We've got an online brand that wants a window cleaning robot, 50,000 a year. The buyers have tall panes or balcony glass that they can't reach safely. They put it on the pane with one hand, press one button, and it wanders over the glass, misting and wiping. A square metre should take two and a half minutes at most. It carries 70 ml of water and has to keep misting whichever way up it happens to be. Keep it within 330 x 160 x 95 mm and 1.2 kg dry.

Falling off is the one thing we can't have. It must stay put on dry upright glass, moving or standing, with a full tank. If the mains fail it has to hang on for at least 15 minutes with a grip of one and a half times its filled weight, and it should notice when it's losing hold. There'll be a 6 mm safety rope tied to it; reckon with a 900 N jerk. Power comes from a 24 V, 72 W adapter with a 4.0 x 1.7 mm barrel plug, already chosen. Everything goes out by parcel, so it has to survive a 1 m drop in its box. Returns hurt this brand: cloths must change without tools, and their repair desk should be able to open a robot with screwdrivers and swap a clogged sprayer.

For making it we have moulding, presses, turning, milling and grinding, plus an assembly line. Around us are the usual suppliers: castings, sheet metal, springs, rubber, textiles, die cutting, circuit boards, motors and battery packs. Show me a layout and tell me straight where it's thin.

---

## What the glass asks for

At the mass limit the filled robot weighs (1.2 + 0.07) x 9.81 = 12.5 N. Only friction carries that, so something must press the robot on. It must also turn, wipe and spray in any attitude, and keep pressing when the mains fail.

| Choice | Taken | Alternative | Why it loses |
|---|---|---|---|
| Travel | two round pads; one holds while the other wipes | two tracks with a cloth between | in 160 mm of width, two 20 mm tracks leave 120 mm of cloth, which takes part of the pressure that the tracks need |
| Suction | one fan in the middle | one over each pad | the drives stand there; a 40 mm impeller needs 36,000 rpm for the same tip speed |
| Disc motor | lying flat, with a worm | upright on the gears | the gear case ends at 54 mm; motor and terminals add 43, so 97 mm |
| Water | mesh atomisers fed by wicks | pump and nozzles | the pump draws air when its inlet leaves the water |

## Two pads, one step at a time

The pads are 145 mm across on axes 146 mm apart, 1 mm clear of each other. That makes 291 x 145 mm. A 35° swing about the holding pad carries the other 146 x 0.61 = 89 mm, and wipes about 89 x 145 mm = 0.013 m². A square metre takes 78 such swings without overlap, or 1.9 s each in the time allowed.

## Suction through the cloths

Air passes the cloths, the open wheels and a flat chamber in the chassis, then a 66 mm impeller. At 22,000 rpm its tips run at 76 m/s, for an estimated 2.8 kPa. Over an effective radius of about 58 mm that presses each pad on with 30 N. At a friction of 0.47:

- Both pads standing: 28 N of grip against 10.8 N of weight as built (1.10 kg).
- One pad alone: 14 N. With the body level, the weight also twists it with 10.8 x 0.073 = 0.79 N m, close to the 0.83 N m (14 N at 59 mm) that its ring of contact can resist, and the wiping disc's reaction adds to or relieves this. The controller knows the body's angle from its inertial sensor and turns the disc in the sense that relieves. One pad still can't be relied on for both force and twist, so the controller stops the discs when that sensor sees a slip.

One fan also means that a leak at one pad weakens both. A pressure sensor on a standpipe watches the chamber.

The fan motor hangs in three silicone grommets. Ten vanes lead the air inward to the exhaust, which leaves by 38 slots under the grip. These have about 500 mm² at their narrowest, against 490 mm² in the impeller's eye.

## Hanging on without mains

Four lithium cells feed only fan and logic. At 19,000 rpm the suction is 2.8 x (19/22)² = 2.1 kPa, so both stopped pads grip with about 21 N, 1.9 times the weight. The pack holds 14.8 V x 0.7 Ah = 10.4 Wh. At 26 W that is 24 minutes on paper; I count on 21. As the pack doesn't charge while the fan runs, the controller starts only on a full one, and ends the round once a mains failure has drawn on it. Cells aged to 80 % then still give 21 x 0.8 = 17 minutes.

## Turning a disc

By the sum above a wiping pad drags with 0.83 N m, and a holding pad slips at the same figure, so neither drive is asked for more. I allow 1 N m, and 0.06 for the rotary seal, so each drive is rated 1.2 N m at 30 rpm, with a 2.5 N m limit.

- **Reduction:** 26 x 34/12 x 36/12 = 221. At 50 % efficiency the motor gives 1.2 / (221 x 0.5) = 11 mN m, under a quarter of its 48 mN m stall.
- **Worm:** its own ball bearing takes the thrust both ways, about 17 N and 36 N at the limit. The 5° lead doesn't lock surely when greased, so the shorted motor helps to hold.
- **Teeth:** an estimated 43 MPa in the nylon gears at 1.2 N m, about 90 at the limit, which is for short peaks. Conditioned, this nylon breaks at about 100, so the teeth's life, and that of the acetal pinion, has to be tested with such peaks.
- **Shaft:** bearings 30 mm apart. The weight at the glass loads the lower one with 10.8 x 55 / 30.3 = 20 N.

## Cloths that click on

An elastic hem holds the cloth on a ring with six pointed catches. The wheel has 36 pointed ribs, so the ring finds a place within 5° of turn. The wheel's rim seals on a flat seat, so the seal doesn't depend on matching diameters.

## Mist in any attitude

Felt lines the tank's lid from end to end, so part of it stays in the water. Wicks run from it through both tubes to a felt pad behind each mesh. The heads spray from both flanks, 28 mm off the glass. Each is held by one screw.

## A grip for one hand

The oval grip is 79 mm across and undercut 6 mm at the waist. The slotted flanks there are separate inserts, drawn sideways in the mould, so their cove, slots and hooks need no slide. The shell's mould does, where the cove runs on round the grip's ends.

## What the pieces are made of

| Pieces | Material | Process |
|---|---|---|
| Chassis, shell, inserts, grip frame, panel, covers, tank, fan housing, spray bodies | ABS | moulded; steel shut-offs lean 3.5° |
| Button; cloth rings | PC; PP | moulded |
| Wheels, gear cases and lids | PBT-GF30 | moulded, bearing seats on ground core pins |
| Output and middle gears, impeller, shroud | PA6-GF30 | moulded; impeller welded to its shroud and balanced |
| Worm wheel | acetal | moulded, helical teeth hobbed |
| Worm | brass | turned |
| Output shaft | stainless 303 | turned, milled, ground |
| Motor plate | galvanised steel | stamped |
| Fan dampers, filler plug | silicone | moulded |
| Seals, gaskets, cushions | foam, felt, EPDM, silicone | die-cut |
| Cloths | pile fabric | cut, formed, sewn |
| Boards | FR4 | populated, varnished against the damp exhaust |

At 50,000 a year, moulds and press tools suit nearly everything. Motors, bearings, cells, atomisers, tubes, socket, pins and screws are bought.

## Current and leads

Fan 1.6 A, both drives 1.2 A and the rest 0.17 A make 2.97 A of the adapter's 3 A. The battery charges only while the fan stands. No wire crosses a turning joint. The atomisers' plugs are of a smaller series than the motors', so they can't be swapped.

## Parcels, ropes and repairs

Ribs catch each motor's tail after 0.3 mm, and five foam pads hold the battery. The rope passes round a 5 mm steel pin; half of 900 N on 5 x 5 mm of the lower lug is 18 MPa, and perhaps 25 at its inner edge, where the drafted hole is tightest.

Gearboxes, fan, tank and top are built as groups. Spray heads, suction chamber, fan and gearboxes go into the chassis first, then tank, battery, tubes and boards. The top's leads have loops, so it can lie alongside while they are plugged in. Eight screws from below close it, and the wheels and pads follow. To open it, take off pads, wheels and those eight screws.

## Check against the brief

- **Size:** met, 291 x 145 x 82.7 mm over the button, within 330 x 160 x 95.
- **Dry mass:** met, 1.03 kg against 1.2.
- **Water:** missed narrowly, as about 70 ml brim-full leaves nothing spare for the felt. The tank must grow by what felt and wicks displace, which has to be measured; there is little height left under the shell.
- **Misting in any attitude:** to be tested, both the wicks' lift and where the mist lands.
- **Square metre in 2.5 minutes:** not shown, as 1.9 s a swing leaves out overlap and the small steps described below. Their time comes first, then a test.
- **Grip standing:** 28 N against 10.8 N; to be tested on real glass.
- **Grip moving:** missed on paper, as one pad can't carry force and twist together, and mist lowers the friction further. This is the thinnest point. The cable and rope that hang from the robot add weight that no sum here counts yet; it has to be worked out for the tallest pane. Besides the weight, a holding pad has about 0.83 x √(1 - (10.8 / 14)²) = 0.53 N m left. With the body level, the disc's sense of turning saves it only while the wiping pad drags with more than 0.79 - 0.53 = 0.26 N m, which wet glass may not give. With the body upright there is no twist to relieve, and the disc's own 0.83 N m is too much. So a valve in each port must ease its suction until the other pad can hold its drag besides the weight, and spring open when the discs stop or the mains fail. How far, at each angle of the body, has to be worked out and tested with mist, as has the valves' room in a chamber 9.6 mm high; easing costs wiping pressure. Nor does easing help a level body whose wiping pad drags too little. Without that drag one pad holds the weight's twist only up to asin(0.53 / 0.79) = 42° from upright, and less when wet. So the route must keep the body nearer upright than that; it then climbs in small steps, and what this costs in time has to be worked out.
- **Mains failure:** by estimate 21 minutes, or 17 on aged cells, against 15; and 21 N against 1.5 x 10.8 = 16.2 N. That takes a friction of at least 0.36, which misted glass may not give. To be tested wet; if it slips below 16.2 N, fan and pack must grow.
- **Noticing lost hold:** missed for an eased pad. The one sensor fitted watches the chamber, which is to be tested, but a valve that eases a pad masks a leak there and then opens onto it. So each pad needs a sensor of its own, whose place has to be worked out with the valves.
- **Free edges of balcony glass:** open. Nothing in the model sees an edge before a pad runs over it, and the leak then weakens both pads. Edge sensors must go in ahead of the pads; their kind and place aren't settled.
- **Adapter and plug:** the plug fits; the current is to be tested, as the estimate leaves only 1 % spare and doesn't yet count the suction valves and the added sensors. What they draw must come off the drives' 1.2 A.
- **Rope:** passes with 0.4 mm to spare; the 900 N jerk is to be tested.
- **1 m drop:** to be tested in its box.
- **One hand, one button:** one button is met; one hand is to be tested, as 79 mm is wide for a small hand.
- **Cloths without tools:** met; a ring comes off at an estimated 35 N, so a hard snag could free it while the robot is carried. On the pane it could only come off toward the glass, where the suction presses wheel and ring together with 30 N.
- **Repair with screwdrivers:** met, though tank and spray heads are welded and are swapped whole. The head beside the socket-end motor has little room, so the main board and that gearbox may have to come out first.
- **50,000 a year:** tooling suits it; balancing and greasing still need stations.

Other thin spots: the grip frame is weak by itself and relies on the inserts under it, the moulded seat of the lower bearing can come out slightly loose, and varnish is the boards' only guard against damp air.

Open points, not yet in the model that follows:

- **Holding up its release:** suction valves, a pressure sensor for each pad, edge sensors, a route that keeps the body near upright.
- **Before the tank's mould is cut:** its volume.

design.py (build123d, millimetres) builds the pieces and their assembly, and ends with product, the parts list, where each made piece names the folder of its shop programs. Its other words: bodies: what moves as one, the first standing still; joins: how the copies of a body hold; joints: a tree, each at 0 in the pose drawn; stops: copies that meet at the end of a range; couples: gears, screws, belts and cables; cables: drawn only; order: each copy with the way it comes from, and how far; show: about six seconds of the product at work; stands: false if it is held, hung or bolted down; mounted: what a wall, door or bench holds; tube: a soft hose that may be pinched shut; in_place: wound, tied or threaded where it sits; yearly: how many are made in a year; spec: the ratings, loads, sizes and flows of such a product; drives: what moves each axis; tools: tool points with their payload. Part 1 of 3:

FILE: design.py
"""Twin-disc window cleaning robot. Pieces are drawn with X along the robot toward the button, Y across it and Z away from the glass."""
import functools
import math

from build123d import *


# Outline
DISC_X = 73  # each disc's axis from the middle
END_R = 68
WAIST = 62.5  # half width
WAIST_R = (DISC_X**2 + WAIST**2 - END_R**2) / (2 * (END_R - WAIST))  # the arc that touches both ends
PAD_R, PAD_H = 72.5, 16
EDGE_Z, SPLIT_Z, RIM_Z, FACE_Z = 20.5, 35.5, 58, 82  # chassis edge, parting of the halves, shoulder edge, face of the grip
WALL, TOP_WALL = 2.2, 2
DRAFT, RIB_DRAFT = 1, 0.6  # degrees
LIP_T, LIP_H = 1, 2
PLAY = 0.15
ROOT_R = 0.8  # in the inside corners between walls

# Domes and grip
DOME = [(-150, 16.8), (-115, 16.8), (-90, 15.3), (-66, 10.8), (-46, 7), (-23, 4.1), (0, 3.2), (23, 4.1), (46, 7), (66, 10.2), (90, 13.4), (115, 14.6), (150, 14.6)]  # x, rise of the crown over the rim
GRIP_X, GRIP_R = 62.5, 39.5  # centres and radius of the grip's round ends
NECK_R = 39.2  # the flank where it meets the frame; from there one cove runs in under the frame and out into the dome
HOLLOW, THROAT, TOE = 0.18, 0.38, 0.26  # the cove's depth, the height of its deepest line and its reach on the dome, as shares of the flank's height
SCOOP, BROW = 2.6, (1.2, 2.8)  # how much deeper it is for the fingers at the waist; the upright strip over it, at the ends and at the waist
FACE_X0, FACE_X1, FACE_R = -63, 52, 37.1
BEVEL, GRIP_EDGE = 35, 1.3
PANEL_R = 35.3
PANEL_T, LEDGE_R, LEDGE_T, FRAME_T, PANEL_RIBS = 2.4, 32, 1.8, 3.2, (-62, -40, 38)
PANEL_Z = FACE_Z - PANEL_T
PANEL_SPRUE, SPRUE_D = (-20, 0, 74.2), 2.6  # where the sprue is clipped off, behind the panel
SEAM_X, SEAM_Z, SEAM_GAP, INSERT_T, INSERT_SINK, INSERT_LAND = 45.7, 61, 0.2, 1.85, 0.15, 1.1
SHUT_OFF = 3.5  # degrees, where steel shuts on steel; the seams lean so up the flank
VENTS, VENT_PITCH, VENT_W, VENT_Z = 19, 4.45, 1.5, (64, 73.5)
INSERT_SEAT_Z, INSERT_LUG_Z, INSERT_LUG_Y, INSERT_LUG_L, INSERT_LUG_T, INSERT_BEAD_Y = 56, 59.5, (38.7, 43.2), 6, 2.4, 58.2
HOOK_X, HOOK_Y, HOOK_W, HOOK_T, HOOK_Z, HOOK_BARB, HOOK_ROOM = 36, 60.25, 7, 1.1, 45, 0.85, 0.25
INSERT_SPRUE = (VENT_PITCH / 2, 30.6, 68.2)  # likewise, behind the web between two slots
BUTTON_X, BUTTON_D, BUTTON_PROUD = 58.8, 17.5, 0.7
BUTTON_TRAVEL, BUTTON_PAD, BUTTON_GAP = 0.25, (3.5, 1.5), 1  # the foam pad is squeezed into the gap over the switch
GRILLE = [(0, 1, 1.6), (3, 6, 1.3), (5.9, 12, 1)]  # radius, holes, diameter
SOCKET_X, SOCKET_HOLE, SOCKET_Z = -121.7, 9.6, 67
SPRAY_X, SPRAY_Z, SPRAY_MOUTH, SPRAY_THROAT, SPRAY_DEPTH = -48, 28, 11, 7.4, 6
GRIP_SCREWS, GRIP_LUG_Z = [(x, y) for x in (-56, 56) for y in (-30.6, 30.6)], (68.3, 71.4)
GRIP_PILOT_Z, KEY_PILOT_Z = PANEL_Z - 1.2, PANEL_Z + 0.7  # floors of the screw holes in frame and panel
SOCKET_D = 9.2  # barrel socket 4.0 x 1.7
SOCKET_SEAT_Z, SOCKET_FLANGE, SOCKET_EAR, SOCKET_TAG_Z = 59.5, 1.5, 8.2, 52  # its flange is screwed on from inside
SOCKET_SCREWS = [(SOCKET_X, SOCKET_EAR), (SOCKET_X, -SOCKET_EAR)]

# Thread-forming screws: pilot, clearance and boss
PILOT, CLEAR, BOSS = 2.3, 3.2, 6.2  # for 2.9
SMALL_PILOT, SMALL_CLEAR, SMALL_BOSS = 1.7, 2.4, 4.8  # for 2.2

# Chassis and suction chamber
UNDER_Z, FLOOR_Z, CHINE = 18, 19.8, 4
TOWER_D, TOWER_BORE = 9.6, 6.6
TOWERS, TOWER_Z = [(i * x, k * y) for x, y in ((84, 57.5), (123, 31)) for i in (1, -1) for k in (1, -1)], 47
DUCT_R, DUCT_WALL, DUCT_Z, PORT_R = 25, 2, 28, 23
COLLAR_T, COLLAR_Z = 1.6, 15.6
COVER_Z, COVER_T, COVER_R = 29.4, 2, 30.2
COVER_TOP = COVER_Z + COVER_T
GASKET_T, GASKET_R = 2, (24, 28)
FAN_EARS = [(x, y) for x in (-38, 38) for y in (-19, 19)]
COVER_SCREWS = [(k * (DISC_X + 22.3), y) for k in (1, -1) for y in (-22.3, 22.3)]
COVER_PEGS, PEG_D = [(k * (DISC_X + 31.5), 0) for k in (1, -1)], 2.5
ROPE_X, ROPE_W, ROPE_Z, ROPE_WALL, ROPE_BOSS, ROPE_WEB = -130, 18, (24, 31), 2, 9.6, 3  # for a rope of 6; a fall's 900 N bears on the lower lug with 25 MPa
ROPE_PIN, ROPE_PIN_HEAD, ROPE_PIN_Z = (5, 18), (8, 2), 36  # clevis pin ISO 2341

# Discs under the cloth
CLOTH_T, HEM_R, ELASTIC = 3, 59.5, (3, 1)
RING_IN, RING_WALL, RING_SEAT_R, RING_SEAT_Z = 53.4, 1.8, 55.5, 6  # the wheel's rim bears on this unbroken seat, which seals whatever the diameters come to
STUDS, STUD_R, STUD = 24, 60.5, (1.8, 0.8)
WHEEL_R, WHEEL_RIM, WHEEL_LEAD_IN, DECK_Z, DECK_T = 56.5, 2.4, 0.9, 14, 1.8
CATCHES, CATCH_R, CATCH_W, CATCH_T, CATCH_BARB, CATCH_LEAN = 6, WHEEL_R + 0.3, 7.6, 1.15, 0.8, 0.6
CATCH_Z = (DECK_Z - 3, DECK_Z + 0.75, DECK_Z + 2.3)  # where it starts to narrow, its barb, its point
SPLINES, SPLINE_W, SPLINE_H, SPLINE_Z = 36, 1.8, 2, (6.2, 7.8, 11.5)  # pointed ribs that turn the ring: a catch goes between any two
HUB_D, HUB_Z, SPOKES, SPOKE_W, SPOKE_RIB, SPOKE_Z = 13, (9.3, 20), 6, 4, 1.5, 8
SEAL_R, SEAL_T, FACING_T = (25, 30), 5, 0.5  # soft microcellular foam, 10 kPa at its 30 % squeeze: 9 N on the facing of dense polyester felt, which takes up grit and drags with 0.06 N m
CUSHION_T, WASHER = 1.5, (4.3, 12, 1)

# Gearbox, drawn about its output axis with the motor along X
GEARBOX_TURNS = (90, 180)  # at the button end and at the socket end
OUT_M, OUT_TEETH, MID_M, MID_TEETH, PINION_TEETH, SHIFT, BACKLASH = 1, 36, 0.8, 34, 12, 0.3, 0.08
ROOT_FILLET = 0.38  # times the module, at the foot of every tooth
WORM_M, WORM_TEETH, WORM_PITCH_D, WORM_L, WORM_NECK, WORM_BORE_L = 0.7, 26, 8, 9, (6, 7), 10.3
WORM_LEAD, WORM_LEAD_ANGLE = math.pi * WORM_M, math.degrees(math.atan(WORM_M / WORM_PITCH_D))
WORM_BEARING, WORM_BEARING_AT, WORM_SHOULDER_D, WORM_NOSE = (4, 9, 4), 7.6, 5.2, 13.5  # 684, which takes the thrust both ways; lengths from the middle of the thread
CLIP, CLIP_PLAY, CLIP_ROOM = (3.2, 7, 0.6), 0.05, 7.6  # DIN 6799: groove, outside, thickness
MOTOR_X, MOTOR_Y, MOTOR_Z, MESH = 16, -36, 46, 14  # the motor's face; from there to the middle of the worm
MOTOR_D, MOTOR_L, MOTOR_TABS, MOTOR_SHAFT, MOTOR_BOSS, MOTOR_HOLES = 27.7, 37.8, 5, (2.3, 12), 10, 8  # can motor 385
MOTOR_TAB_Y, SADDLE_X, SADDLE_PLAY = 9, MOTOR_X - 28, 0.3
WORM_TIP_R, WORM_ROOT_R = WORM_PITCH_D / 2 + WORM_M, WORM_PITCH_D / 2 - 1.25 * WORM_M
WORM_GROOVE = 0.48  # at its floor: 0.1 of backlash with the wheel
WORM_END, CLIP_AT = -WORM_L / 2 - WORM_NECK[1], WORM_BEARING_AT + WORM_BEARING[2]
WORM_BORE, KNURL_D = 2.381, 2.44  # reamer 3/32 inch; over the knurl of the motor's shaft
PLATE_W, PLATE_T = 32, 1.21
CASE_Z, CASE_FLOOR_Z, CASE_TOP_Z, CASE_WALL, LID_T, GEAR_ROOM = 34.4, 36, 54, 2, 1.6, 0.8
GEAR_Z, MID_Z, OUT_Z, WORM_WHEEL_Z, GEAR_TOP_Z, END_FLOAT = 36.6, 43.1, (43.8, 51.3), (43.8, 48.2), 52.4, 0.35
PIN_D, PIN_L, PIN_Z, PIN_BORE = 3, 22, 33.2, 2.97  # dowel ISO 8734, caught between case and lid
NOSE_D, NOSE_Z, NOSE_SEAL_T = 20.2, 21, 2
LOWER_BEARING, LOWER_BEARING_Z, UPPER_BEARING, UPPER_BEARING_Z = (8, 16, 5), 22.2, (5, 11, 5), 52.5  # 688 and 685
SHAFT_D, SHAFT_FLATS, SHAFT_Z, COLLAR_D, COLLAR_TOP_Z, SHAFT_TAP = 8, 6, (8, 57.3), 9.3, 41, (4, 10.5, 13)
COLLAR_FOOT_Z, LID_SEAT_Z = LOWER_BEARING_Z + LOWER_BEARING[2], (UPPER_BEARING_Z + 0.8, UPPER_BEARING_Z + UPPER_BEARING[2] + END_FLOAT)
CASE_BORE, LID_BORE = LOWER_BEARING[1] - 0.06, UPPER_BEARING[1] + 0.04  # moulded to size; the upper bearing floats endwise
SHAFT_PLAY, SEAT_OVER, RELIEF = 0.05, 0.005, (0.8, 0.15)  # the ground seats are k5, each with a relief at its shoulder
WORM_JOURNAL_D = WORM_BEARING[0] + SEAT_OVER
SHAFT_STEPS = [(SHAFT_D - SHAFT_PLAY, SHAFT_Z[0], COLLAR_FOOT_Z), (COLLAR_D, COLLAR_FOOT_Z, COLLAR_TOP_Z),
               (SHAFT_D - SHAFT_PLAY, COLLAR_TOP_Z, UPPER_BEARING_Z), (UPPER_BEARING[0] + SEAT_OVER, UPPER_BEARING_Z, SHAFT_Z[1])]  # diameter, from, to
SHAFT_SEATS = [(LOWER_BEARING[0] + SEAT_OVER, LOWER_BEARING_Z, COLLAR_FOOT_Z - RELIEF[0]), (UPPER_BEARING[0] + SEAT_OVER, UPPER_BEARING_Z + RELIEF[0], SHAFT_Z[1])]
SHAFT_RELIEFS = [(LOWER_BEARING[0] - 2 * RELIEF[1], COLLAR_FOOT_Z - RELIEF[0], COLLAR_FOOT_Z), (UPPER_BEARING[0] - 2 * RELIEF[1], UPPER_BEARING_Z, UPPER_BEARING_Z + RELIEF[0])]
SHAFT_FLAT_Z = [(SHAFT_Z[0], HUB_Z[1]), (COLLAR_TOP_Z, UPPER_BEARING_Z)]
SHAFT_CHAMFER = 0.4
PLATE_H, PLATE_CORNER, PLATE_HOLES = CASE_TOP_Z - CASE_FLOOR_Z - 0.1, 1, [(0, MOTOR_BOSS + 0.1), (-MOTOR_HOLES, 2.8), (MOTOR_HOLES, 2.8)]
PLATE_DROP = MOTOR_Z - (CASE_TOP_Z + CASE_FLOOR_Z) / 2  # of the plate's middle below the motor's axis
EAR_R, EAR_ANGLES, EAR_D, EAR_Z = 25.3, (70, 140, 210), 9, 39.5
FAR_EAR = (45.2, -19.2)  # stands on the chassis, so that the shaft lies between the four screws
LID_SCREWS = [(-6, 22.4), (-23.1, 2), (40.3, -15), (26, -44.2)]
LID_POSTS = [(12, 13), (-12, 13), (-12, -13), (22, -15)]

# Fan
IMPELLER_R, EYE_R, BLADES, BLADE_SWEEP, BLADE_T = 33, 12.5, 9, 62, 1.2
SHROUD_Z, BLADE_Z, BACK_T, IMPELLER_HUB = 32.4, (33.6, 40), 1.4, (8, 35.5, 43.5)
FAN_R, FAN_WALL, FAN_STEP_Z, FAN_TOWER_R, FAN_TOP_Z, FAN_EAR_T = 37.5, 1.6, 47.1, 18.8, 67.6, 2.4
FAN_MOTOR_D, FAN_MOTOR_H, FAN_STATOR, FAN_SHAFT, FAN_FLAT, FAN_HOLES_R = 27.9, 21, (22, 8), (4, 14), 1.6, 9.5
FAN_BASE_Z, FAN_SLOTS = IMPELLER_HUB[2] + FAN_MOTOR_H, 9
BALANCE_RIM = (21, 1.2, 1.2)  # radius, width, height: stock that is nibbled away to balance the welded impeller to G6.3
GATE_RIM = (5.4, 1.6)  # radius and width: it takes the sprue, clear of the rotor
FAN_HOLES, FAN_WINDOWS, FAN_WINDOW_R, FAN_WINDOW = (90, 210, 330), (30, 150, 270), 12.3, (6, 11.5)  # the motor's plug passes a window
FAN_POSTS = [(-27, 0), (27, 0)]
EXHAUSTS, EXHAUST_R, EXHAUST_SPAN, EXHAUST_W = (60, 120, 240, 300), 22, 42, 4.6
VANES, VANE_SPINE, VANE_T, VANE_Z = 10, ((25.2, 14), (30.5, 28), (33.8, 52)), 1, 42.2  # radius and angle along each
DAMPER_D, DAMPER_HOLE, DAMPER_SQUEEZE = 8.4, 6, 0.3
DAMPER_GAP = FAN_TOP_Z - FAN_WALL - FAN_BASE_Z  # each flange, as fitted
FAN_SCREW_SHOULDER, FAN_SCREW_HEAD, FAN_SCREW_L = (4, FAN_WALL + 2 * DAMPER_GAP), (8, 1.5), 3.5
PANEL_PROPS = [(15.8, a) for a in (90, 200, 340)]  # radius, angle

# Water and battery
TANK_X, TANK_Y, TANK_INSET, TANK_WALL, TANK_T, TANK_TOP_Z = (-22, 78), -31, 5.5, 1.75, 1.5, 54.3
TANK_EARS, TANK_EAR_Z = [(TANK_X[0] - 3.8, -33.8), (TANK_X[1] + 3.8, -40)], 28
FILLER, FILLER_D, FILLER_NECK_D = (0, -48), 9, 12
FILLER_SEAL, FILLER_SEAL_GAP = (17, 1), 0.65  # round the neck, so that spilt water stays outside
FILLER_FIN, TETHER_Y, TETHER_HOLE = (12, 2.4, 8), 15.5, 2.6
BREATHER_AT, BREATHER_HOLE, BREATHER = (70, -46), 2, (8, 0.2)
HEAD_D, HEAD_L, CAP_T, NOSE_L, PIEZO, SPRAY_SEAT, SPRAY_PORT = 16, 10, 1.2, 2.3, (13.8, 0.7), 4.3, 6.9
SPRAY_RING_T, SPRAY_RING_GAP = 1, 0.8  # the disc floats between two silicone rings
PIEZO_Z = SPRAY_RING_GAP - SPRAY_SEAT
HEAD_EAR, HEAD_EAR_T = (11.5, 4.6), 2  # its screw, beside the axis and behind the face
HEAD_Y = 57.6  # the face that the spray head lies against
FEED_Y = HEAD_Y - SPRAY_PORT
OUTLETS_Y, OUTLET_Z = (-FEED_Y, -FEED_Y + 7.5), 51
WATER_TUBE, TUBE_BEND = (4, 6), 8  # silicone tube: bore and outside
WATER_SPIGOT, SPIGOT_L, BARB = (3.2, 5.2), 6, 0.2  # bore and outside
WICK_D, WICK_IN_TANK, WICK_PAD, TANK_FELT_T = 3, 28, (7.4, 6), 2
OUTLET_PAD_Y = (OUTLETS_Y[0] - 3, OUTLETS_Y[1] + 3)
LEAD_WAY, LEAD_NOTCH = 45, 2.6  # where the atomiser's leads leave the spray head
BATTERY, BATTERY_AT, BATTERY_Z, BATTERY_PAD = (102, 15, 31), (21, 48.5), 23.8, (20, 8, 4)  # four cells 14500
CRADLE_INNER, CRADLE_OUTER, CRADLE_UNDER, CRADLE_OVER = (-42, 36), (-40, 0, 36), (-30, 0, 30), (-31, 38)  # ribs and pads, from the battery's middle
CRADLE_Z, CRADLE_GAP = 37, 2.8  # the pads fill this gap at one side, one end and the top, and take up the pack's scatter

# Boards and plugs
BOARD_Z, BOARD_T = 61, 1.6
MAIN_X, MAIN_W, MAIN_END_R = (-104, -22), 56, 16
FAN_BOARD_X, FAN_BOARD_W = (22, 65), 38
KEY_Z, KEY_T, KEY_SIZE, KEY_SCREW, SWITCH_H = 73.2, 1.2, (37, 26), 14.5, 4.3
SENSOR_AT, SENSOR_BODY, SENSOR_PORT = (-45, -10), (7, 3.5), (1, 2.9, 6)  # the port's bore, outside and length
STANDPIPE, SENSOR_SEAL_T, SENSOR_SEAL_GAP = (4, 7.4), 3, 2.2  # the port enters it as the board is lowered
SPEAKER_D, SPEAKER_H, SPEAKER_Z = 20, 4, PANEL_Z - 0.6
JST = {"XH": (2.5, 4.9, (-3.4, 2.35), 7, 9.8), "PH": (2, 3.9, (-2.8, 1.7), 6, 8), "ZH": (1.5, 3, (-2.2, 1.3), 4.5, 6)}  # pitch, ends, sides, height of header and of plug
JST_AMPS = {"XH": 3, "PH": 2, "ZH": 1}
PLUGS = {"supply": ("XH", 2, (-86, 1), 90), "battery": ("XH", 3, (-30.5, 24), 0), "left spray": ("ZH", 2, (-40.2, 24.5), 0), "right spray": ("ZH", 2, (-45, -24.5), 180),
         "socket motor": ("PH", 2, (-47.5, 24.5), 0), "button motor": ("PH", 2, (-27.5, -23.5), 90), "fan": ("XH", 4, (-27.5, -12.2), 90), "grip": ("PH", 6, (-27.5, 11.5), 90),
         "fan supply": ("XH", 4, (27, -12.2), 90), "phases": ("XH", 3, (27, 11), 90)}  # series, ways, place, turn; plugs that are alike on one board have the same pins


def slope(degrees):
    return math.tan(math.radians(degrees))


def polar(r, degrees, centre=(0, 0)):
    return centre[0] + r * math.cos(math.radians(degrees)), centre[1] + r * math.sin(math.radians(degrees))


def pin(at, d, z0, z1, draft=RIB_DRAFT):
    """A boss or core pin, d across at z0, that narrows toward z1."""
    plane, length = Plane((*at, z0), x_dir=(1, 0, 0), z_dir=(0, 0, math.copysign(1, z1 - z0))), abs(z1 - z0)
    return Solid.make_cone(d / 2, d / 2 - length * slope(draft), length, plane) if draft else Solid.make_cylinder(d / 2, length, plane)


def pilot(at, d, z0, z1):
    """A cored hole from z0 to z1, d across at half its depth."""
    return pin(at, d + abs(z1 - z0) * slope(RIB_DRAFT), z0, z1)


def rib(x0, x1, y0, y1, z0, z1, draft=RIB_DRAFT):
    """A rib or pocket with these sides at z0, that narrows toward z1."""
    (x0, x1), (y0, y1), lean = sorted((x0, x1)), sorted((y0, y1)), abs(z1 - z0) * slope(draft)
    return Solid.make_loft([Wire.make_polygon([(x0 + k, y0 + k, z), (x1 - k, y0 + k, z), (x1 - k, y1 - k, z), (x0 + k, y1 - k, z)]) for k, z in ((0, z0), (lean, z1))], ruled=True)


def oval(x0, x1, *levels):
    """A solid with round ends about x0 and x1, through levels of (radius, z)."""
    def ring(r, z):
        return Wire([Edge.make_line((x0, -r, z), (x1, -r, z)), Edge.make_three_point_arc((x1, -r, z), (x1 + r, 0, z), (x1, r, z)),
                     Edge.make_line((x1, r, z), (x0, r, z)), Edge.make_three_point_arc((x0, r, z), (x0 - r, 0, z), (x0, -r, z))])
    return Solid.make_loft([ring(*level) for level in levels], ruled=True)


def waisted(*levels):
    """A solid of the body's outline, through levels of (inset, z)."""
    def ring(inset, z):
        share = (END_R - inset) / (END_R + WAIST_R)
        x, y, tip, waist = DISC_X * (1 - share), (WAIST + WAIST_R) * share, DISC_X + END_R - inset, WAIST - inset
        return Wire([Edge.make_three_point_arc(*[(k * a, k * b, z) for a, b in points])
                     for k in (1, -1) for points in ([(x, -y), (tip, 0), (x, y)], [(x, y), (0, waist), (-x, y)])])
    return Solid.make_loft([ring(*level) for level in levels], ruled=True)


def side(inset, z0, z1):
    """The side wall's shape at this inset, drafted away from the parting of the halves."""
    return waisted(*[(inset + abs(z - SPLIT_Z) * slope(DRAFT), z) for z in (z0, z1)])


def half_width(x):
    """Of the outline between the discs' axes."""
    x = min(abs(x), DISC_X)
    if x < DISC_X * WAIST_R / (END_R + WAIST_R):
        return WAIST + WAIST_R - math.sqrt(WAIST_R**2 - x * x)
    return math.sqrt(END_R**2 - (DISC_X - x) ** 2)


def crown(x):
    """The rise of the top at x: a smooth curve through the rows of DOME."""
    k = max(i for i in range(len(DOME) - 1) if i == 0 or DOME[i][0] <= x)
    rate = lambda i: 0 if i <= 1 or i >= len(DOME) - 2 else (DOME[i + 1][1] - DOME[i - 1][1]) / (DOME[i + 1][0] - DOME[i - 1][0])
    (x0, a), (x1, b) = DOME[k], DOME[k + 1]
    t, h = (x - x0) / (x1 - x0), x1 - x0
    return (1 + 2 * t) * (1 - t) ** 2 * a + t * (1 - t) ** 2 * h * rate(k) + t * t * (3 - 2 * t) * b + t * t * (t - 1) * h * rate(k + 1)


def top_z(x, y):
    """The height of the shell's top, which falls to RIM_Z all round."""
    lean = (RIM_Z - SPLIT_Z) * slope(DRAFT)
    out = math.hypot(max(abs(x) - DISC_X, 0) / (END_R - lean), y / (half_width(x) - lean))
    return RIM_Z + crown(x) * (1 - out**3)


def bevel(drop):
    """The grip's bevelled face, lowered by drop."""
    return oval(FACE_X0, FACE_X1, (FACE_R + 16, FACE_Z - drop - 16 * slope(BEVEL)), (FACE_R, FACE_Z - drop))


def grip_room():
    """What the grip frame takes off the top of the neck."""
    return oval(-GRIP_X, GRIP_X, (GRIP_R + PLAY, FACE_Z - 12), (GRIP_R + 1, FACE_Z + 6)) - bevel(GRIP_EDGE)


def flank(x, turn=0, depth=0):
    """The top across the grip's outline, or this much further in: from x on the grip's middle line, turned so many degrees from +Y toward +X.
    Gives the line from over the frame down the brow, through the cove and across the dome to beyond the rim, and the cove's deepest point."""
    out = Vector(*polar(1, 90 - turn))
    at = lambda r, z=0: Vector(x, 0, z) + out * r

    def dome(r):
        a, b, _ = at(r)
        return top_z(a, b) - depth * math.hypot(1, top_z(a + 0.5, b) - top_z(a - 0.5, b), top_z(a, b + 0.5) - top_z(a, b - 0.5))
    a, b, _ = at(NECK_R)
    seat = FACE_Z - GRIP_EDGE - (math.hypot(max(FACE_X0 - a, 0, a - FACE_X1), b) - FACE_R) * slope(BEVEL)
    high, waist = seat - top_z(a, b), math.cos(math.pi / 2 * min(abs(x) / SEAM_X, 1)) ** 2
    lip, toe, rim = NECK_R - depth, NECK_R + 1 + TOE * high - SCOOP * waist / 2, END_R + 1.5 + (DISC_X - GRIP_X) * abs(out.X)
    r, z = lip - HOLLOW * high - SCOOP * waist, seat - high + THROAT * high + 0.5
    brow = max(seat - BROW[0] - (BROW[1] - BROW[0]) * waist, z + 1) + 0.3 * depth * waist
    run_out = at(toe + 0.5, dome(toe + 0.5)) - at(toe - 0.5, dome(toe - 0.5))
    corner = at(toe, dome(toe)) - run_out * (toe - r)
    over = [at(q, dome(q)) for q in (toe + (rim - toe) * k / 6 for k in range(7))]
    return [Edge.make_line(at(lip, FACE_Z + 2), at(lip, brow)),
            Edge.make_bezier(at(lip, brow), at(lip, brow - 0.3 * (brow - z)), at(r, z + 0.65 * (brow - z)), at(r, z)),
            Edge.make_bezier(at(r, z), at(r, z + 0.55 * (corner.Z - z)), over[0] + (corner - over[0]) * 0.55, over[0]),
            Edge.make_spline(over, parameters=list(range(7)))], at(r, z)


def stations(end):
    """Places (x, turn) along the grip's outline, from just inside one seam round this end to the other."""
    straight = [end * (SEAM_X - 3 + (GRIP_X - SEAM_X + 3) * k / 3) for k in range(3)]
    return [(x, 0) for x in straight] + [(end * GRIP_X, end * turn) for turn in range(0, 181, 9)] + [(x, 180) for x in straight[::-1]]


@functools.cache
def sky(end, depth=0):
    """All that lies over one dome and outside the grip's flank, or reaches this much further in."""
    def across(x, turn):
        line, _ = flank(x, turn, depth)
        start, rim = line[0] @ 0, line[-1] @ 1
        return Wire([*line, *lines(rim, (rim.X, rim.Y, start.Z), start)])
    return Solid.make_loft([across(*station) for station in stations(end)])


def opening(z):
    """For the shoulder inserts, down to z."""
    top = FACE_Z + 4
    half = SEAM_X + SEAM_GAP + (top - SEAM_Z) * slope(SHUT_OFF)
    return rib(-half, half, -80, 80, top, z, SHUT_OFF)


def lines(*points):
    return [Edge.make_line(a, b) for a, b in zip(points, points[1:])]


def teeth(module, count, shift=0):
    """The outline of an involute spur gear, 20 degrees, with a tooth on +X. Below the base circle each flank runs radially into the root's fillet."""
    pitch, angle, rounding = module * count / 2, math.radians(20), ROOT_FILLET * module
    base, tip, root = pitch * math.cos(angle), pitch + module * (1 + shift), pitch - module * (1.25 - shift)
    involute = lambda a: math.tan(a) - a
    half = lambda r: math.degrees((math.pi / 2 + 2 * shift * math.tan(angle) - BACKLASH / module) / count + involute(angle) - involute(math.acos(min(base / r, 1))))
    heel, foot = math.sqrt(root * (root + 2 * rounding)), half(base) + math.degrees(math.asin(rounding / (root + rounding)))  # where the fillet meets flank and root
    step, edges = 360 / count, []
    radii = [base + (tip - base) * k for k in (0, 0.15, 0.5, 1)]
    for mid in (k * step for k in range(count)):
        for way in (-1, 1):
            flank, turn = [polar(r, mid + way * half(r)) for r in radii], mid + way * half(base)
            edges += [Edge.make_spline(flank), *lines(flank[0], polar(heel, turn)), Edge.make_tangent_arc(polar(heel, turn), polar(-1, turn), polar(root, mid + way * foot))]
        edges += [Edge.make_three_point_arc(*[polar(tip, mid + a) for a in (-half(tip), 0, half(tip))]), Edge.make_three_point_arc(*[polar(root, mid + a) for a in (foot, step / 2, step - foot)])]
    return Face(Wire(edges))


def half_section(*points):
    """A half section of (radius, z) corners, to be revolved about Z; a third number rounds a corner."""
    face = Face(Wire.make_polygon([(r, 0, z) for r, z, *_ in points]))
    for r, z, rounding in (point for point in points if len(point) == 3):
        face = face.fillet_2d(rounding, [face.vertices().sort_by_distance((r, 0, z))[0]])
    return face


def flatted(d, across, z0, z1):
    """A round with two flats."""
    return pin((0, 0), d, z0, z1, 0) & rib(-d, d, -across / 2, across / 2, z0, z1, 0)


def gusset(at, turn, long, z):
    """A web on the chassis' floor that braces a rib from behind, up to z."""
    ends = [[(-0.6, -t, h), (out, -t, h), (out, t, h), (-0.6, t, h)] for out, t, h in ((long, 0.65, FLOOR_Z), (0.3, 0.5, z))]
    return Pos(*at) * Rot(0, 0, turn) * Solid.make_loft([Wire.make_polygon(end) for end in ends], ruled=True)


def curved_rib(spine, *levels):
    """A blade along an arc through three (radius, angle), through levels of (thickness, z)."""
    def section(thick, z):
        middle = Edge.make_three_point_arc(*[(*polar(r, turn), z) for r, turn in spine])
        a, b = ([middle @ t + (middle % t).cross(Vector(0, 0, way * thick / 2)) for t in (0, 0.5, 1)] for way in (1, -1))
        return Wire([Edge.make_three_point_arc(*a), *lines(a[2], b[2]), Edge.make_three_point_arc(*b[::-1]), *lines(b[0], a[0])])
    return Solid.make_loft([section(*level) for level in levels], ruled=True)


def saddle(y0, y1, z0, z1):
    """A rib that catches the tail of a drive motor in a fall."""
    return rib(SADDLE_X - 0.8, SADDLE_X + 0.8, MOTOR_Y + y0, MOTOR_Y + y1, z0, z1) - MOTOR * pin((0, 0), MOTOR_D + 2 * SADDLE_PLAY, 0, -MOTOR_L, 0)


def spigot(root):
    """A barbed spigot for a water tube, that stands on z = root."""
    r, tip = WATER_SPIGOT[1] / 2, root + SPIGOT_L
    return Solid.revolve(half_section((0, root - 1), (r, root - 1), (r, tip - 2.2), (r + BARB, tip - 2.2), (r - 0.1, tip), (0, tip)), 360, Axis.Z)


def placed(where, point):
    """The point of a placed piece, in the frame that it is placed in."""
    return tuple((where * Pos(*point)).position)


# Where the gears stand, and how they are turned so that their teeth mesh
WORM_WHEEL_AT = (MOTOR_X + MESH, MOTOR_Y + (WORM_PITCH_D + WORM_M * WORM_TEETH) / 2)
OUT_SPAN, MID_SPAN, REACH = OUT_M * (OUT_TEETH + PINION_TEETH) / 2, MID_M * (MID_TEETH + PINION_TEETH) / 2, math.hypot(*WORM_WHEEL_AT)
MID_WAY = math.degrees(math.atan2(WORM_WHEEL_AT[1], WORM_WHEEL_AT[0]) + math.acos((OUT_SPAN**2 + REACH**2 - MID_SPAN**2) / (2 * OUT_SPAN * REACH)))
MID_AT = polar(OUT_SPAN, MID_WAY)
WHEEL_WAY = math.degrees(math.atan2(WORM_WHEEL_AT[1] - MID_AT[1], WORM_WHEEL_AT[0] - MID_AT[0]))
MID_TURN = MID_WAY + 180 - (180 - MID_WAY * OUT_TEETH) / PINION_TEETH
WHEEL_TURN = WHEEL_WAY + 180 - (180 - (WHEEL_WAY - MID_TURN) * MID_TEETH) / PINION_TEETH
WORM_TURN = -WORM_TEETH * (WHEEL_TURN - 270) % 360
GEAR_TIPS = [((0, 0), OUT_M * (OUT_TEETH / 2 + 1 - SHIFT)), (MID_AT, MID_M * (MID_TEETH / 2 + 1 - SHIFT)), (WORM_WHEEL_AT, WORM_M * (WORM_TEETH / 2 + 1))]
EARS = [polar(EAR_R, a) for a in EAR_ANGLES]
GEARBOXES = [Pos(k * DISC_X, 0) * Rot(0, 0, turn) for k, turn in zip((1, -1), GEARBOX_TURNS)]
MOTOR = Location(Plane((MOTOR_X, MOTOR_Y, MOTOR_Z), x_dir=(0, 1, 0), z_dir=(1, 0, 0)))
HEADS = [Location(Plane((SPRAY_X, k * HEAD_Y, SPRAY_Z), x_dir=(0, 0, 1), z_dir=(0, k, 0))) for k in (1, -1)]
HEAD_SCREWS = [placed(head, (0, -HEAD_EAR[0], -HEAD_EAR[1]))[:2] for head in HEADS]
GEARBOX_POSTS = [placed(box, FAR_EAR)[:2] for box in GEARBOXES]
MAIN_HOLES = [placed(GEARBOXES[1], p)[:2] for p in LID_POSTS] + FAN_POSTS[:1]
FAN_BOARD_HOLES = [placed(GEARBOXES[0], p)[:2] for p in LID_POSTS[:2]] + FAN_POSTS[1:]
KEY_HOLES = [(BUTTON_X - KEY_SCREW, 0), (BUTTON_X + KEY_SCREW, 0)]
OUTLETS = [Plane((TANK_X[0], y, OUTLET_Z), x_dir=(0, 0, 1), z_dir=(-1, 0, 0)).location for y in OUTLETS_Y]
KEY_LEAD, KEY_SPEAKER = [(BUTTON_X - 2 - 2 * k, 10) for k in range(6)], [(BUTTON_X - 12 + 2 * k, -10) for k in range(2)]  # holes for wires


# Covers


def make_chassis():
    lean = slope(DRAFT)
    within = waisted((CHINE, FLOOR_Z - 1), (1.2, EDGE_Z + 0.5), (1, SPLIT_Z))  # what joins the wall from inside ends in it
    room = waisted((CHINE + 0.7, FLOOR_Z), (WALL + (SPLIT_Z - EDGE_Z - 1) * lean, EDGE_Z + 1), (WALL - (LIP_H + 1) * lean, SPLIT_Z + LIP_H + 1))
    with BuildPart() as chassis:
        add(waisted((CHINE, UNDER_Z), ((SPLIT_Z - EDGE_Z) * lean, EDGE_Z), (0, SPLIT_Z)))
        add(waisted((WALL - LIP_T, SPLIT_Z), (WALL - LIP_T + 0.1, SPLIT_Z + LIP_H)))  # locates the upper shell
        add(room.fillet(2 * ROOT_R, room.edges().filter_by_position(Axis.Z, FLOOR_Z - 0.01, FLOOR_Z + 0.01) + room.edges().filter_by_position(Axis.Z, EDGE_Z + 0.99, EDGE_Z + 1.01)), mode=Mode.SUBTRACT)
        # suction chamber, with a port and a seal collar for each disc
        add(oval(-DISC_X, DISC_X, (DUCT_R + DUCT_WALL, FLOOR_Z), (DUCT_R + DUCT_WALL - 0.15, DUCT_Z)) - oval(-DISC_X, DISC_X, (DUCT_R, FLOOR_Z), (DUCT_R + 0.15, DUCT_Z)))
        add([pin((x, 0), 2 * (PORT_R + COLLAR_T), UNDER_Z, COLLAR_Z) for x in (DISC_X, -DISC_X)])
        feet = lambda z: [edge for edge in chassis.edges().filter_by_position(Axis.Z, z - 0.01, z + 0.01) if math.hypot(max(abs((edge @ 0.5).X) - DISC_X, 0), (edge @ 0.5).Y) < COVER_R]
        fillet(feet(FLOOR_Z), ROOT_R)
        fillet(feet(UNDER_Z), ROOT_R)
        add([pin((x, 0), 2 * PORT_R + 0.1, COLLAR_Z, FLOOR_Z) for x in (DISC_X, -DISC_X)], mode=Mode.SUBTRACT)
        add([pin(at, BOSS, FLOOR_Z, COVER_Z) for at in FAN_EARS + COVER_SCREWS] + [pin(at, BOSS, FLOOR_Z, TANK_EAR_Z) for at in TANK_EARS])
        add([pilot(at, PILOT, COVER_Z, FLOOR_Z) for at in FAN_EARS + COVER_SCREWS] + [pilot(at, PILOT, TANK_EAR_Z, FLOOR_Z - 0.2) for at in TANK_EARS], mode=Mode.SUBTRACT)
        add([pin(at, PEG_D + 1.5, FLOOR_Z, COVER_Z) for at in COVER_PEGS] + [pin(at, PEG_D, COVER_Z, COVER_TOP, 4) for at in COVER_PEGS])
        # towers for the screws of the upper shell, each tied to the wall
        for x, y in TOWERS:
            axis = math.copysign(DISC_X, x)
            add(Pos(axis, 0) * Rot(0, 0, math.degrees(math.atan2(y, x - axis))) * rib(math.hypot(x - axis, y) + 3, END_R - 1.4, -0.7, 0.7, FLOOR_Z - 0.5, SPLIT_Z - 2) & within)
        add([pin(at, TOWER_D, FLOOR_Z - 0.5, TOWER_Z) for at in TOWERS])
        add([pin(at, TOWER_BORE, UNDER_Z, TOWER_Z - 2) for at in TOWERS] + [pin(at, CLEAR, TOWER_Z, TOWER_Z - 3, 0) for at in TOWERS], mode=Mode.SUBTRACT)
        add([pin(at, BOSS, FLOOR_Z, EAR_Z) for at in GEARBOX_POSTS] + [pin(at, SMALL_BOSS, FLOOR_Z, SPRAY_Z) for at in HEAD_SCREWS])
        add([pilot(at, PILOT, EAR_Z, EAR_Z - 9) for at in GEARBOX_POSTS] + [pin(at, BOSS - 3, UNDER_Z, EAR_Z - 10.5) for at in GEARBOX_POSTS], mode=Mode.SUBTRACT)
        add([pilot(at, SMALL_PILOT, SPRAY_Z, FLOOR_Z + 0.5) for at in HEAD_SCREWS], mode=Mode.SUBTRACT)
        # battery cradle and motor saddles
        (x, y), (long, wide, _) = BATTERY_AT, BATTERY
        ends, inner = {-1: x - long / 2, 1: x + long / 2 + CRADLE_GAP}, y - wide / 2 - CRADLE_GAP
        cradle = [rib(end, end + k * 1.5, y - 6, y + 6, FLOOR_Z, CRADLE_Z) for k, end in ends.items()] + [rib(x + at - 5, x + at + 5, inner - 1.5, inner, FLOOR_Z, CRADLE_Z) for at in CRADLE_INNER]
        add([wall - rib(*ends.values(), inner, y + wide, CRADLE_Z - 1.5, CRADLE_Z + 0.5, -25) for wall in cradle])  # with a lead-in
        add([gusset((end + k * 1.5, y + at), 90 - 90 * k, 3.5, CRADLE_Z - 2) for k, end in ends.items() for at in (-4.5, 0, 4.5)])
        add([gusset((x + at + k * 4, inner - 1.5), -90, 4, CRADLE_Z - 4) for at in CRADLE_INNER for k in (1, -1)])
        add([rib(x + at - 0.7, x + at + 0.7, y + wide / 2, half_width(x + at), FLOOR_Z - 0.5, SPLIT_Z - 2) & within for at in CRADLE_OUTER])
        add([rib(x + at - 0.7, x + at + 0.7, y - 4, y + 4, FLOOR_Z, BATTERY_Z) for at in CRADLE_UNDER])
        add([box * saddle(-8, 4.5, FLOOR_Z, SPLIT_Z) for box in GEARBOXES])
        add([pin(FILLER, FILLER_NECK_D + 0.4, UNDER_Z, FLOOR_Z, 0), pin(FILLER, FILLER_SEAL[0] + 0.6, FLOOR_Z, FLOOR_Z - FILLER_SEAL_GAP),
             pin((FILLER[0], FILLER[1] + TETHER_Y), TETHER_HOLE, UNDER_Z, FLOOR_Z, 0)], mode=Mode.SUBTRACT)
        # spray cones, cored from below
        for k in (1, -1):
            wall, half = half_width(SPRAY_X), SPRAY_MOUTH / 2 + 1.7
            block = Plane((SPRAY_X, k * (HEAD_Y - 1), SPRAY_Z), x_dir=(1, 0, 0), z_dir=(0, k, 0))
            boss = Solid.make_cylinder(half, 9, block) + rib(SPRAY_X - half - 0.1, SPRAY_X + half + 0.1, k * (HEAD_Y - 1), k * END_R, FLOOR_Z - 0.5, SPRAY_Z)
            add(boss & rib(SPRAY_X - 12, SPRAY_X + 12, k * HEAD_Y, k * 80, FLOOR_Z - 0.5, SPLIT_Z) & within)
            mouth = Plane((SPRAY_X, k * (wall + 2), SPRAY_Z), x_dir=(1, 0, 0), z_dir=(0, -k, 0))
            spread = (SPRAY_MOUTH - SPRAY_THROAT) / 2 / SPRAY_DEPTH
            add([Solid.make_cone(SPRAY_MOUTH / 2 + 2 * spread, SPRAY_THROAT / 2, SPRAY_DEPTH + 2, mouth), Solid.make_cylinder(SPRAY_THROAT / 2, 11, mouth)], mode=Mode.SUBTRACT)
            add(rib(SPRAY_X - 5, SPRAY_X + 5, k * (HEAD_Y + 1.6), k * (HEAD_Y + 4.2), UNDER_Z - 0.5, EDGE_Z + 0.8, 2), mode=Mode.SUBTRACT)
        # rope eye: a pocket in the socket end, whose round back leads the rope about a steel pin
        tip, eye, half, (low, high) = -DISC_X - END_R, (ROPE_X, 0), ROPE_W / 2, ROPE_Z
        block = (FLOOR_Z - 0.5, high + ROPE_WALL)
        add((rib(tip, ROPE_X, -half - ROPE_WALL - 0.3, half + ROPE_WALL + 0.3, *block) + pin(eye, ROPE_W + 2 * ROPE_WALL + 0.3, *block)) & within)
        add(pin(eye, ROPE_BOSS, high + 1, ROPE_PIN_Z))
        with BuildSketch(Plane.YZ.offset(tip - 1)):
            with Locations((0, (low + high) / 2)):
                RectangleRounded(ROPE_W + 0.3, high - low + 0.4, 1.5)
        pocket = extrude(amount=ROPE_X + half - tip + 2, taper=DRAFT, mode=Mode.PRIVATE)
        add(pocket & (pin(eye, ROPE_W, *block, 0) + rib(tip - 2, ROPE_X, -ROPE_W, ROPE_W, *block, 0)), mode=Mode.SUBTRACT)
        under = (low - ROPE_WALL, UNDER_Z)  # the lower lug is cored round its boss and its web
        add((pin(eye, ROPE_W, *under, -DRAFT) & rib(tip + CHINE + 1.5, 0, -ROPE_W, ROPE_W, *under, -DRAFT)) - [pin(eye, ROPE_BOSS, *under), rib(tip, 0, -ROPE_WEB / 2, ROPE_WEB / 2, *under)], mode=Mode.SUBTRACT)
        add([pin(eye, ROPE_PIN[0] + 0.2, z, (low + high) / 2) for z in (ROPE_PIN_Z, UNDER_Z)], mode=Mode.SUBTRACT)
    return chassis.part

def make_upper_shell():
    (near, far), gap = INSERT_LUG_Y, opening(INSERT_SEAT_Z)
    room = waisted((WALL - LIP_H * slope(DRAFT), SPLIT_Z - LIP_H), (WALL + (FACE_Z + 1.5 - SPLIT_Z) * slope(DRAFT), FACE_Z + 1.5))
    room = (room - [sky(1, TOP_WALL), sky(-1, TOP_WALL)]).solid()
    room = room.fillet(ROOT_R, [edge for edge in room.edges() if all(abs((edge @ t).Z - RIM_Z) < TOP_WALL + 1 for t in (0, 0.5, 1))])
    with BuildPart() as shell:
        add(side(0, SPLIT_Z, FACE_Z + 1))
        add([sky(1), sky(-1)], mode=Mode.SUBTRACT)
        add(room, mode=Mode.SUBTRACT)
        add(waisted((WALL - LIP_T - 0.2, SPLIT_Z - 1), (WALL - LIP_T - 0.05, SPLIT_Z + LIP_H + 0.2)), mode=Mode.SUBTRACT)  # rebate for the chassis' lip
        add(opening(RIM_Z - INSERT_SINK), mode=Mode.SUBTRACT)
        add(gap & waisted((INSERT_LAND + 0.3, INSERT_SEAT_Z - 1), (INSERT_LAND - 0.3, FACE_Z + 5)), mode=Mode.SUBTRACT)
        add(grip_room(), mode=Mode.SUBTRACT)
        # what joins the roof from below is trimmed inside its wall
        inside = [pin(at, BOSS + 0.4, RIM_Z + 9, TOWER_Z) for at in TOWERS] + [pin((SOCKET_X, 0), SOCKET_HOLE + 3.2, SOCKET_Z + 6, SOCKET_SEAT_Z)]
        inside += [pin(at, SMALL_BOSS + 0.3, SOCKET_Z + 6, SOCKET_SEAT_Z) for at in SOCKET_SCREWS]
        over, y = BATTERY_AT[0] + CRADLE_OVER[1], BATTERY_AT[1] - 1
        inside += [rib(x - 0.7, x + 0.7, y - 4, y + 5, RIM_Z + 9, BATTERY_Z + BATTERY[2] + CRADLE_GAP) for x in (over - 6, over, over + 6)]  # hold the battery down
        for x, y in TOWERS:
            axis = math.copysign(DISC_X, x)
            inside.append(Pos(axis, 0) * Rot(0, 0, math.degrees(math.atan2(y, x - axis))) * rib(math.hypot(x - axis, y) + 2, END_R - 1.4, -0.75, 0.75, RIM_Z + 9, TOWER_Z + 1))
        inside += [box * saddle(-8, -2.6, RIM_Z + 16, RIM_Z - 2) for box in GEARBOXES]
        inside.append(rib(1.1 - DISC_X - END_R, ROPE_X + 2.9, -0.9, 0.9, RIM_Z + 11, ROPE_PIN_Z + ROPE_PIN_HEAD[1] + 0.4))  # keeps the rope pin in
        for i in (1, -1):
            for k in (1, -1):
                inside.append(rib(i * (SEAM_X - 0.5), i * (SEAM_X + 1.8), k * (near - 0.2), k * (far + 0.3), RIM_Z + 9, INSERT_LUG_Z - INSERT_LUG_T) - gap)
                add(rib(i * (HOOK_X - HOOK_W / 2 - 1), i * (HOOK_X + HOOK_W / 2 + 1), k * (HOOK_Y + 0.05), k * (half_width(HOOK_X) - 1.6), INSERT_SEAT_Z, HOOK_Z))  # the inserts' hooks catch under it
        add(Compound(inside[0].fuse(*inside[1:]).solids()) - [sky(1, TOP_WALL / 2), sky(-1, TOP_WALL / 2)])
        for i in (1, -1):  # the inserts' ends rest on these lugs, against their upstands
            tip, under = i * (SEAM_X - INSERT_LUG_L), INSERT_LUG_Z - INSERT_LUG_T
            add([rib(tip, i * (SEAM_X + 1.2), k * (near + 0.1), k * far, INSERT_LUG_Z, under) for k in (1, -1)])
            add([rib(tip, i * (SEAM_X - 0.4), k * (near - 2), k * (near + 1), INSERT_LUG_Z, under) for k in (1, -1)])
            add([rib(tip, i * (SEAM_X - 0.4), k * (near - 2), k * (near - 0.05), INSERT_LUG_Z, INSERT_LUG_Z + 2) for k in (1, -1)])
        for x, y in GRIP_SCREWS:  # their lugs stand on the cove's deepest line
            add(rib(x - 3.7, x + 3.7, y - math.copysign(3.6, y), math.copysign(flank(x, 0, TOP_WALL / 2)[1].Y, y), *GRIP_LUG_Z, 0))
        add([pin(at, CLEAR, GRIP_LUG_Z[1] + 1, GRIP_LUG_Z[0] - 1, 0) for at in GRIP_SCREWS] + [pilot(at, PILOT, TOWER_Z, RIM_Z + 1.5) for at in TOWERS], mode=Mode.SUBTRACT)
        add([pin((SOCKET_X, 0), SOCKET_HOLE + 0.1, SOCKET_Z + 8, SOCKET_SEAT_Z), pin((SOCKET_X, 0), SOCKET_HOLE + 0.6, SOCKET_SEAT_Z, SOCKET_SEAT_Z + 0.6, 45)], mode=Mode.SUBTRACT)
        add([pilot(at, SMALL_PILOT, SOCKET_SEAT_Z, SOCKET_SEAT_Z + 6) for at in SOCKET_SCREWS], mode=Mode.SUBTRACT)
    return shell.part


def make_shoulder_insert():
    def across(x):
        (outer, _), (inner, _) = flank(x, 0, INSERT_SINK), flank(x, 0, INSERT_SINK + INSERT_T)
        return Wire([*outer, *lines(outer[-1] @ 1, inner[-1] @ 1), *(edge.reversed() for edge in inner[::-1]), *lines(inner[0] @ 0, outer[0] @ 0)])

    def ends(y):
        half = lambda z: SEAM_X + (z - SEAM_Z) * slope(SHUT_OFF) - (y - PANEL_R) * slope(RIB_DRAFT)
        return Wire.make_polygon([(k * half(z), y, z) for k, z in ((1, HOOK_Z), (1, FACE_Z + 3), (-1, FACE_Z + 3), (-1, HOOK_Z))])
    outward = Plane((0, 0, 0), x_dir=(-1, 0, 0), z_dir=(0, 1, 0)).location  # ribs in this frame are drafted across the robot
    with BuildPart() as insert:
        add(Solid.make_loft([across((SEAM_X + 2) * k / 8) for k in range(-8, 9)]))
        add(outward * rib(-SEAM_X, SEAM_X, INSERT_SEAT_Z - 0.06, INSERT_SEAT_Z + 1.4, END_R, INSERT_BEAD_Y))  # bead that lies on the shell's ledge
        add([outward * rib(k * (SEAM_X - 0.7), k * (SEAM_X - INSERT_LUG_L), INSERT_LUG_Z - 0.06, INSERT_LUG_Z + 1.4, INSERT_LUG_Y[1] + 7.8, INSERT_LUG_Y[0]) for k in (1, -1)])
        add(waisted((INSERT_LAND + 0.4, HOOK_Z), (INSERT_LAND + 0.4, FACE_Z + 1)), mode=Mode.INTERSECT)
        add(Solid.make_loft([ends(LEDGE_R - 5), ends(END_R + 2)], ruled=True), mode=Mode.INTERSECT)
        add(grip_room(), mode=Mode.SUBTRACT)
        with BuildSketch(Plane.XZ.offset(-NECK_R - 4)):
            with Locations((0, sum(VENT_Z) / 2)):
                with GridLocations(VENT_PITCH, 0, VENTS, 1):
                    SlotOverall(VENT_Z[1] - VENT_Z[0] + 0.2, VENT_W + 0.2, rotation=90)
        extrude(amount=14, taper=RIB_DRAFT, mode=Mode.SUBTRACT)
        x, y, z = INSERT_SPRUE
        add(outward * pin((-x, z), SPRUE_D - 0.5, y + 1.5, y))
        catch = HOOK_Z - HOOK_ROOM
        for x in (HOOK_X, -HOOK_X):
            with BuildSketch(Plane.YZ.offset(x)):
                Polygon((HOOK_Y - HOOK_T, INSERT_SEAT_Z + 0.6), (HOOK_Y - HOOK_T, catch - 2.45), (HOOK_Y - 0.2, catch - 2.45), (HOOK_Y + HOOK_BARB, catch - 0.55),
                        (HOOK_Y + HOOK_BARB, catch), (HOOK_Y, catch), (HOOK_Y, INSERT_SEAT_Z + 0.6), align=None)
            extrude(amount=HOOK_W / 2, both=True)
    return insert.part


def make_grip_frame():
    lip = NECK_R - TOP_WALL - PLAY
    with BuildPart() as frame:
        add(bevel(0) & oval(-GRIP_X, GRIP_X, (GRIP_R, FACE_Z - 11), (GRIP_R, FACE_Z + 1)))
        add(bevel(GRIP_EDGE) - oval(-GRIP_X, GRIP_X, (lip, FACE_Z - 14), (lip, FACE_Z)), mode=Mode.SUBTRACT)  # seat on the neck, round a lip that enters it
        add(bevel(FRAME_T), mode=Mode.SUBTRACT)
        add(oval(-GRIP_X, FACE_X1, (lip - 0.6, PANEL_Z - LEDGE_T), (lip - 0.1, FACE_Z - FRAME_T), (lip - 0.1, PANEL_Z)))  # ledge for the panel
        add(oval(FACE_X0, FACE_X1, (PANEL_R + 0.1, PANEL_Z), (PANEL_R + PLAY, FACE_Z + 1)), mode=Mode.SUBTRACT)
        add(oval(FACE_X0, FACE_X1, (LEDGE_R, PANEL_Z - LEDGE_T), (LEDGE_R, FACE_Z)), mode=Mode.SUBTRACT)
        add([pin(at, BOSS + 2.6, PANEL_Z, PANEL_Z - LEDGE_T, 0) for at in GRIP_SCREWS] + [pin(at, BOSS, PANEL_Z - LEDGE_T, GRIP_LUG_Z[1]) for at in GRIP_SCREWS])  # each boss on an ear of the ledge
        add([pilot(at, PILOT, GRIP_LUG_Z[1], GRIP_PILOT_Z) for at in GRIP_SCREWS], mode=Mode.SUBTRACT)
    return frame.part


def make_face_panel():
    back = PANEL_Z
    with BuildPart() as panel:
        with BuildSketch(Plane.XY.offset(back)):
            with Locations(((FACE_X0 + FACE_X1) / 2, 0)):
                SlotCenterToCenter(FACE_X1 - FACE_X0, 2 * PANEL_R)
            with Locations((BUTTON_X, 0)):
                Circle(BUTTON_D / 2 + 0.2, mode=Mode.SUBTRACT)
            for radius, holes, d in GRILLE:
                with PolarLocations(radius, holes, 90):
                    Circle(d / 2, mode=Mode.SUBTRACT)
        extrude(amount=PANEL_T)
        r = SPEAKER_D / 2
        revolve(half_section((r - 1.6, back), (r - 1.6, SPEAKER_Z), (r + 0.1, SPEAKER_Z), (r + 0.3, SPEAKER_Z - 1), (r + 1.2, SPEAKER_Z - 1), (r + 1.3, back)), Axis.Z)  # speaker seat
        add([pin(at, SMALL_BOSS, back, KEY_Z + KEY_T) for at in KEY_HOLES])
        add([pilot(at, SMALL_PILOT, KEY_Z + KEY_T, KEY_PILOT_Z) for at in KEY_HOLES], mode=Mode.SUBTRACT)
        add([rib(x - 0.5, x + 0.5, -LEDGE_R + 1, LEDGE_R - 1, back, back - 1.2) for x in PANEL_RIBS])
        add(pin(PANEL_SPRUE[:2], SPRUE_D, back, PANEL_SPRUE[2]))
    return panel.part


def make_button():
    r, top, back = BUTTON_D / 2, FACE_Z + BUTTON_PROUD, PANEL_Z
    stem = KEY_Z + KEY_T + SWITCH_H + BUTTON_GAP
    with BuildPart() as button:
        revolve(half_section((0, top), (r, top), (r, back), (r + 1.3, back), (r + 1.3, back - 1), (r - 1.2, back - 1), (r - 1.3, top - 1.5, 0.4), (BUTTON_PAD[0] / 2 + 0.1, top - 1.5, 0.3),
                        (BUTTON_PAD[0] / 2, stem), (0, stem)), Axis.Z)
        fillet(button.edges().group_by(Axis.Z)[-1], 0.5)
    return button.part


def dot(d, thickness):
    with BuildPart() as flat:
        with BuildSketch():
            Circle(d / 2)
        extrude(amount=thickness)
    return flat.part


def make_button_pad():
    return dot(*BUTTON_PAD)


# Suction chamber and discs


def make_chamber_cover():
    ears = [placed(box, at)[:2] for box in GEARBOXES for at in EARS]
    discs = [(DISC_X, 0), (-DISC_X, 0)]
    with BuildPart() as cover:
        with BuildSketch(Plane.XY.offset(COVER_Z)):
            SlotCenterToCenter(2 * DISC_X, 2 * COVER_R)
            Circle(FAN_R + 0.3)
            with Locations(COVER_SCREWS + COVER_PEGS):
                Circle(4)
            with Locations(COVER_SCREWS + FAN_EARS):
                Circle(CLEAR / 2, mode=Mode.SUBTRACT)
            with Locations(COVER_PEGS):
                Circle(PEG_D / 2 + 0.1, mode=Mode.SUBTRACT)
            with Locations(TANK_EARS[0]):
                Circle(EAR_D / 2 + 0.5, mode=Mode.SUBTRACT)
            Circle(EYE_R + 1.7, mode=Mode.SUBTRACT)  # the fan's inlet
        extrude(amount=COVER_T)
        r = FAN_R - FAN_WALL - PLAY
        revolve(half_section((r, COVER_TOP), (r - 0.2, COVER_TOP + 1.5), (r - 1.2, COVER_TOP + 1.5), (r - 1.3, COVER_TOP)), Axis.Z)  # centres the fan housing
        add([pin(at, NOSE_D + 4.6, COVER_TOP, CASE_Z - 0.7 * NOSE_SEAL_T) for at in discs] + [pin(at, BOSS, COVER_TOP, EAR_Z) for at in ears])
        top = BOARD_Z - SENSOR_BODY[1] - SENSOR_SEAL_GAP
        add(pin(SENSOR_AT, STANDPIPE[1], COVER_TOP, top))  # leads the chamber's pressure up to the sensor
        add([pin(at, NOSE_D + 0.4, CASE_Z, COVER_Z - 1) for at in discs] + [pilot(at, PILOT, EAR_Z, COVER_TOP - 0.4) for at in ears], mode=Mode.SUBTRACT)
        add([pin(SENSOR_AT, STANDPIPE[0], top, COVER_Z), pin(SENSOR_AT, STANDPIPE[0] + 0.8, top, top - 0.8, 30)], mode=Mode.SUBTRACT)
    return cover.part


def make_chamber_gasket():
    with BuildPart() as gasket:
        with BuildSketch():
            SlotCenterToCenter(2 * DISC_X, 2 * GASKET_R[1])
            SlotCenterToCenter(2 * DISC_X, 2 * GASKET_R[0], mode=Mode.SUBTRACT)
        extrude(amount=GASKET_T)
    return gasket.part


def ring(bore, outside, thickness):
    with BuildPart() as flat:
        with BuildSketch():
            Circle(outside / 2)
            Circle(bore / 2, mode=Mode.SUBTRACT)
        extrude(amount=thickness)
    return flat.part


def make_rotary_seal():
    return ring(2 * SEAL_R[0], 2 * SEAL_R[1], SEAL_T)


def make_seal_facing():
    return ring(2 * SEAL_R[0], 2 * SEAL_R[1], FACING_T)


def make_nose_seal():
    return ring(NOSE_D, NOSE_D + 7, NOSE_SEAL_T)


def make_sensor_seal():
    return ring(SENSOR_PORT[1] - 0.1, SENSOR_BODY[0], SENSOR_SEAL_T)


def make_hub_cushion():
    return ring(SHAFT_D + 0.2, SHAFT_D + 6.2, CUSHION_T)
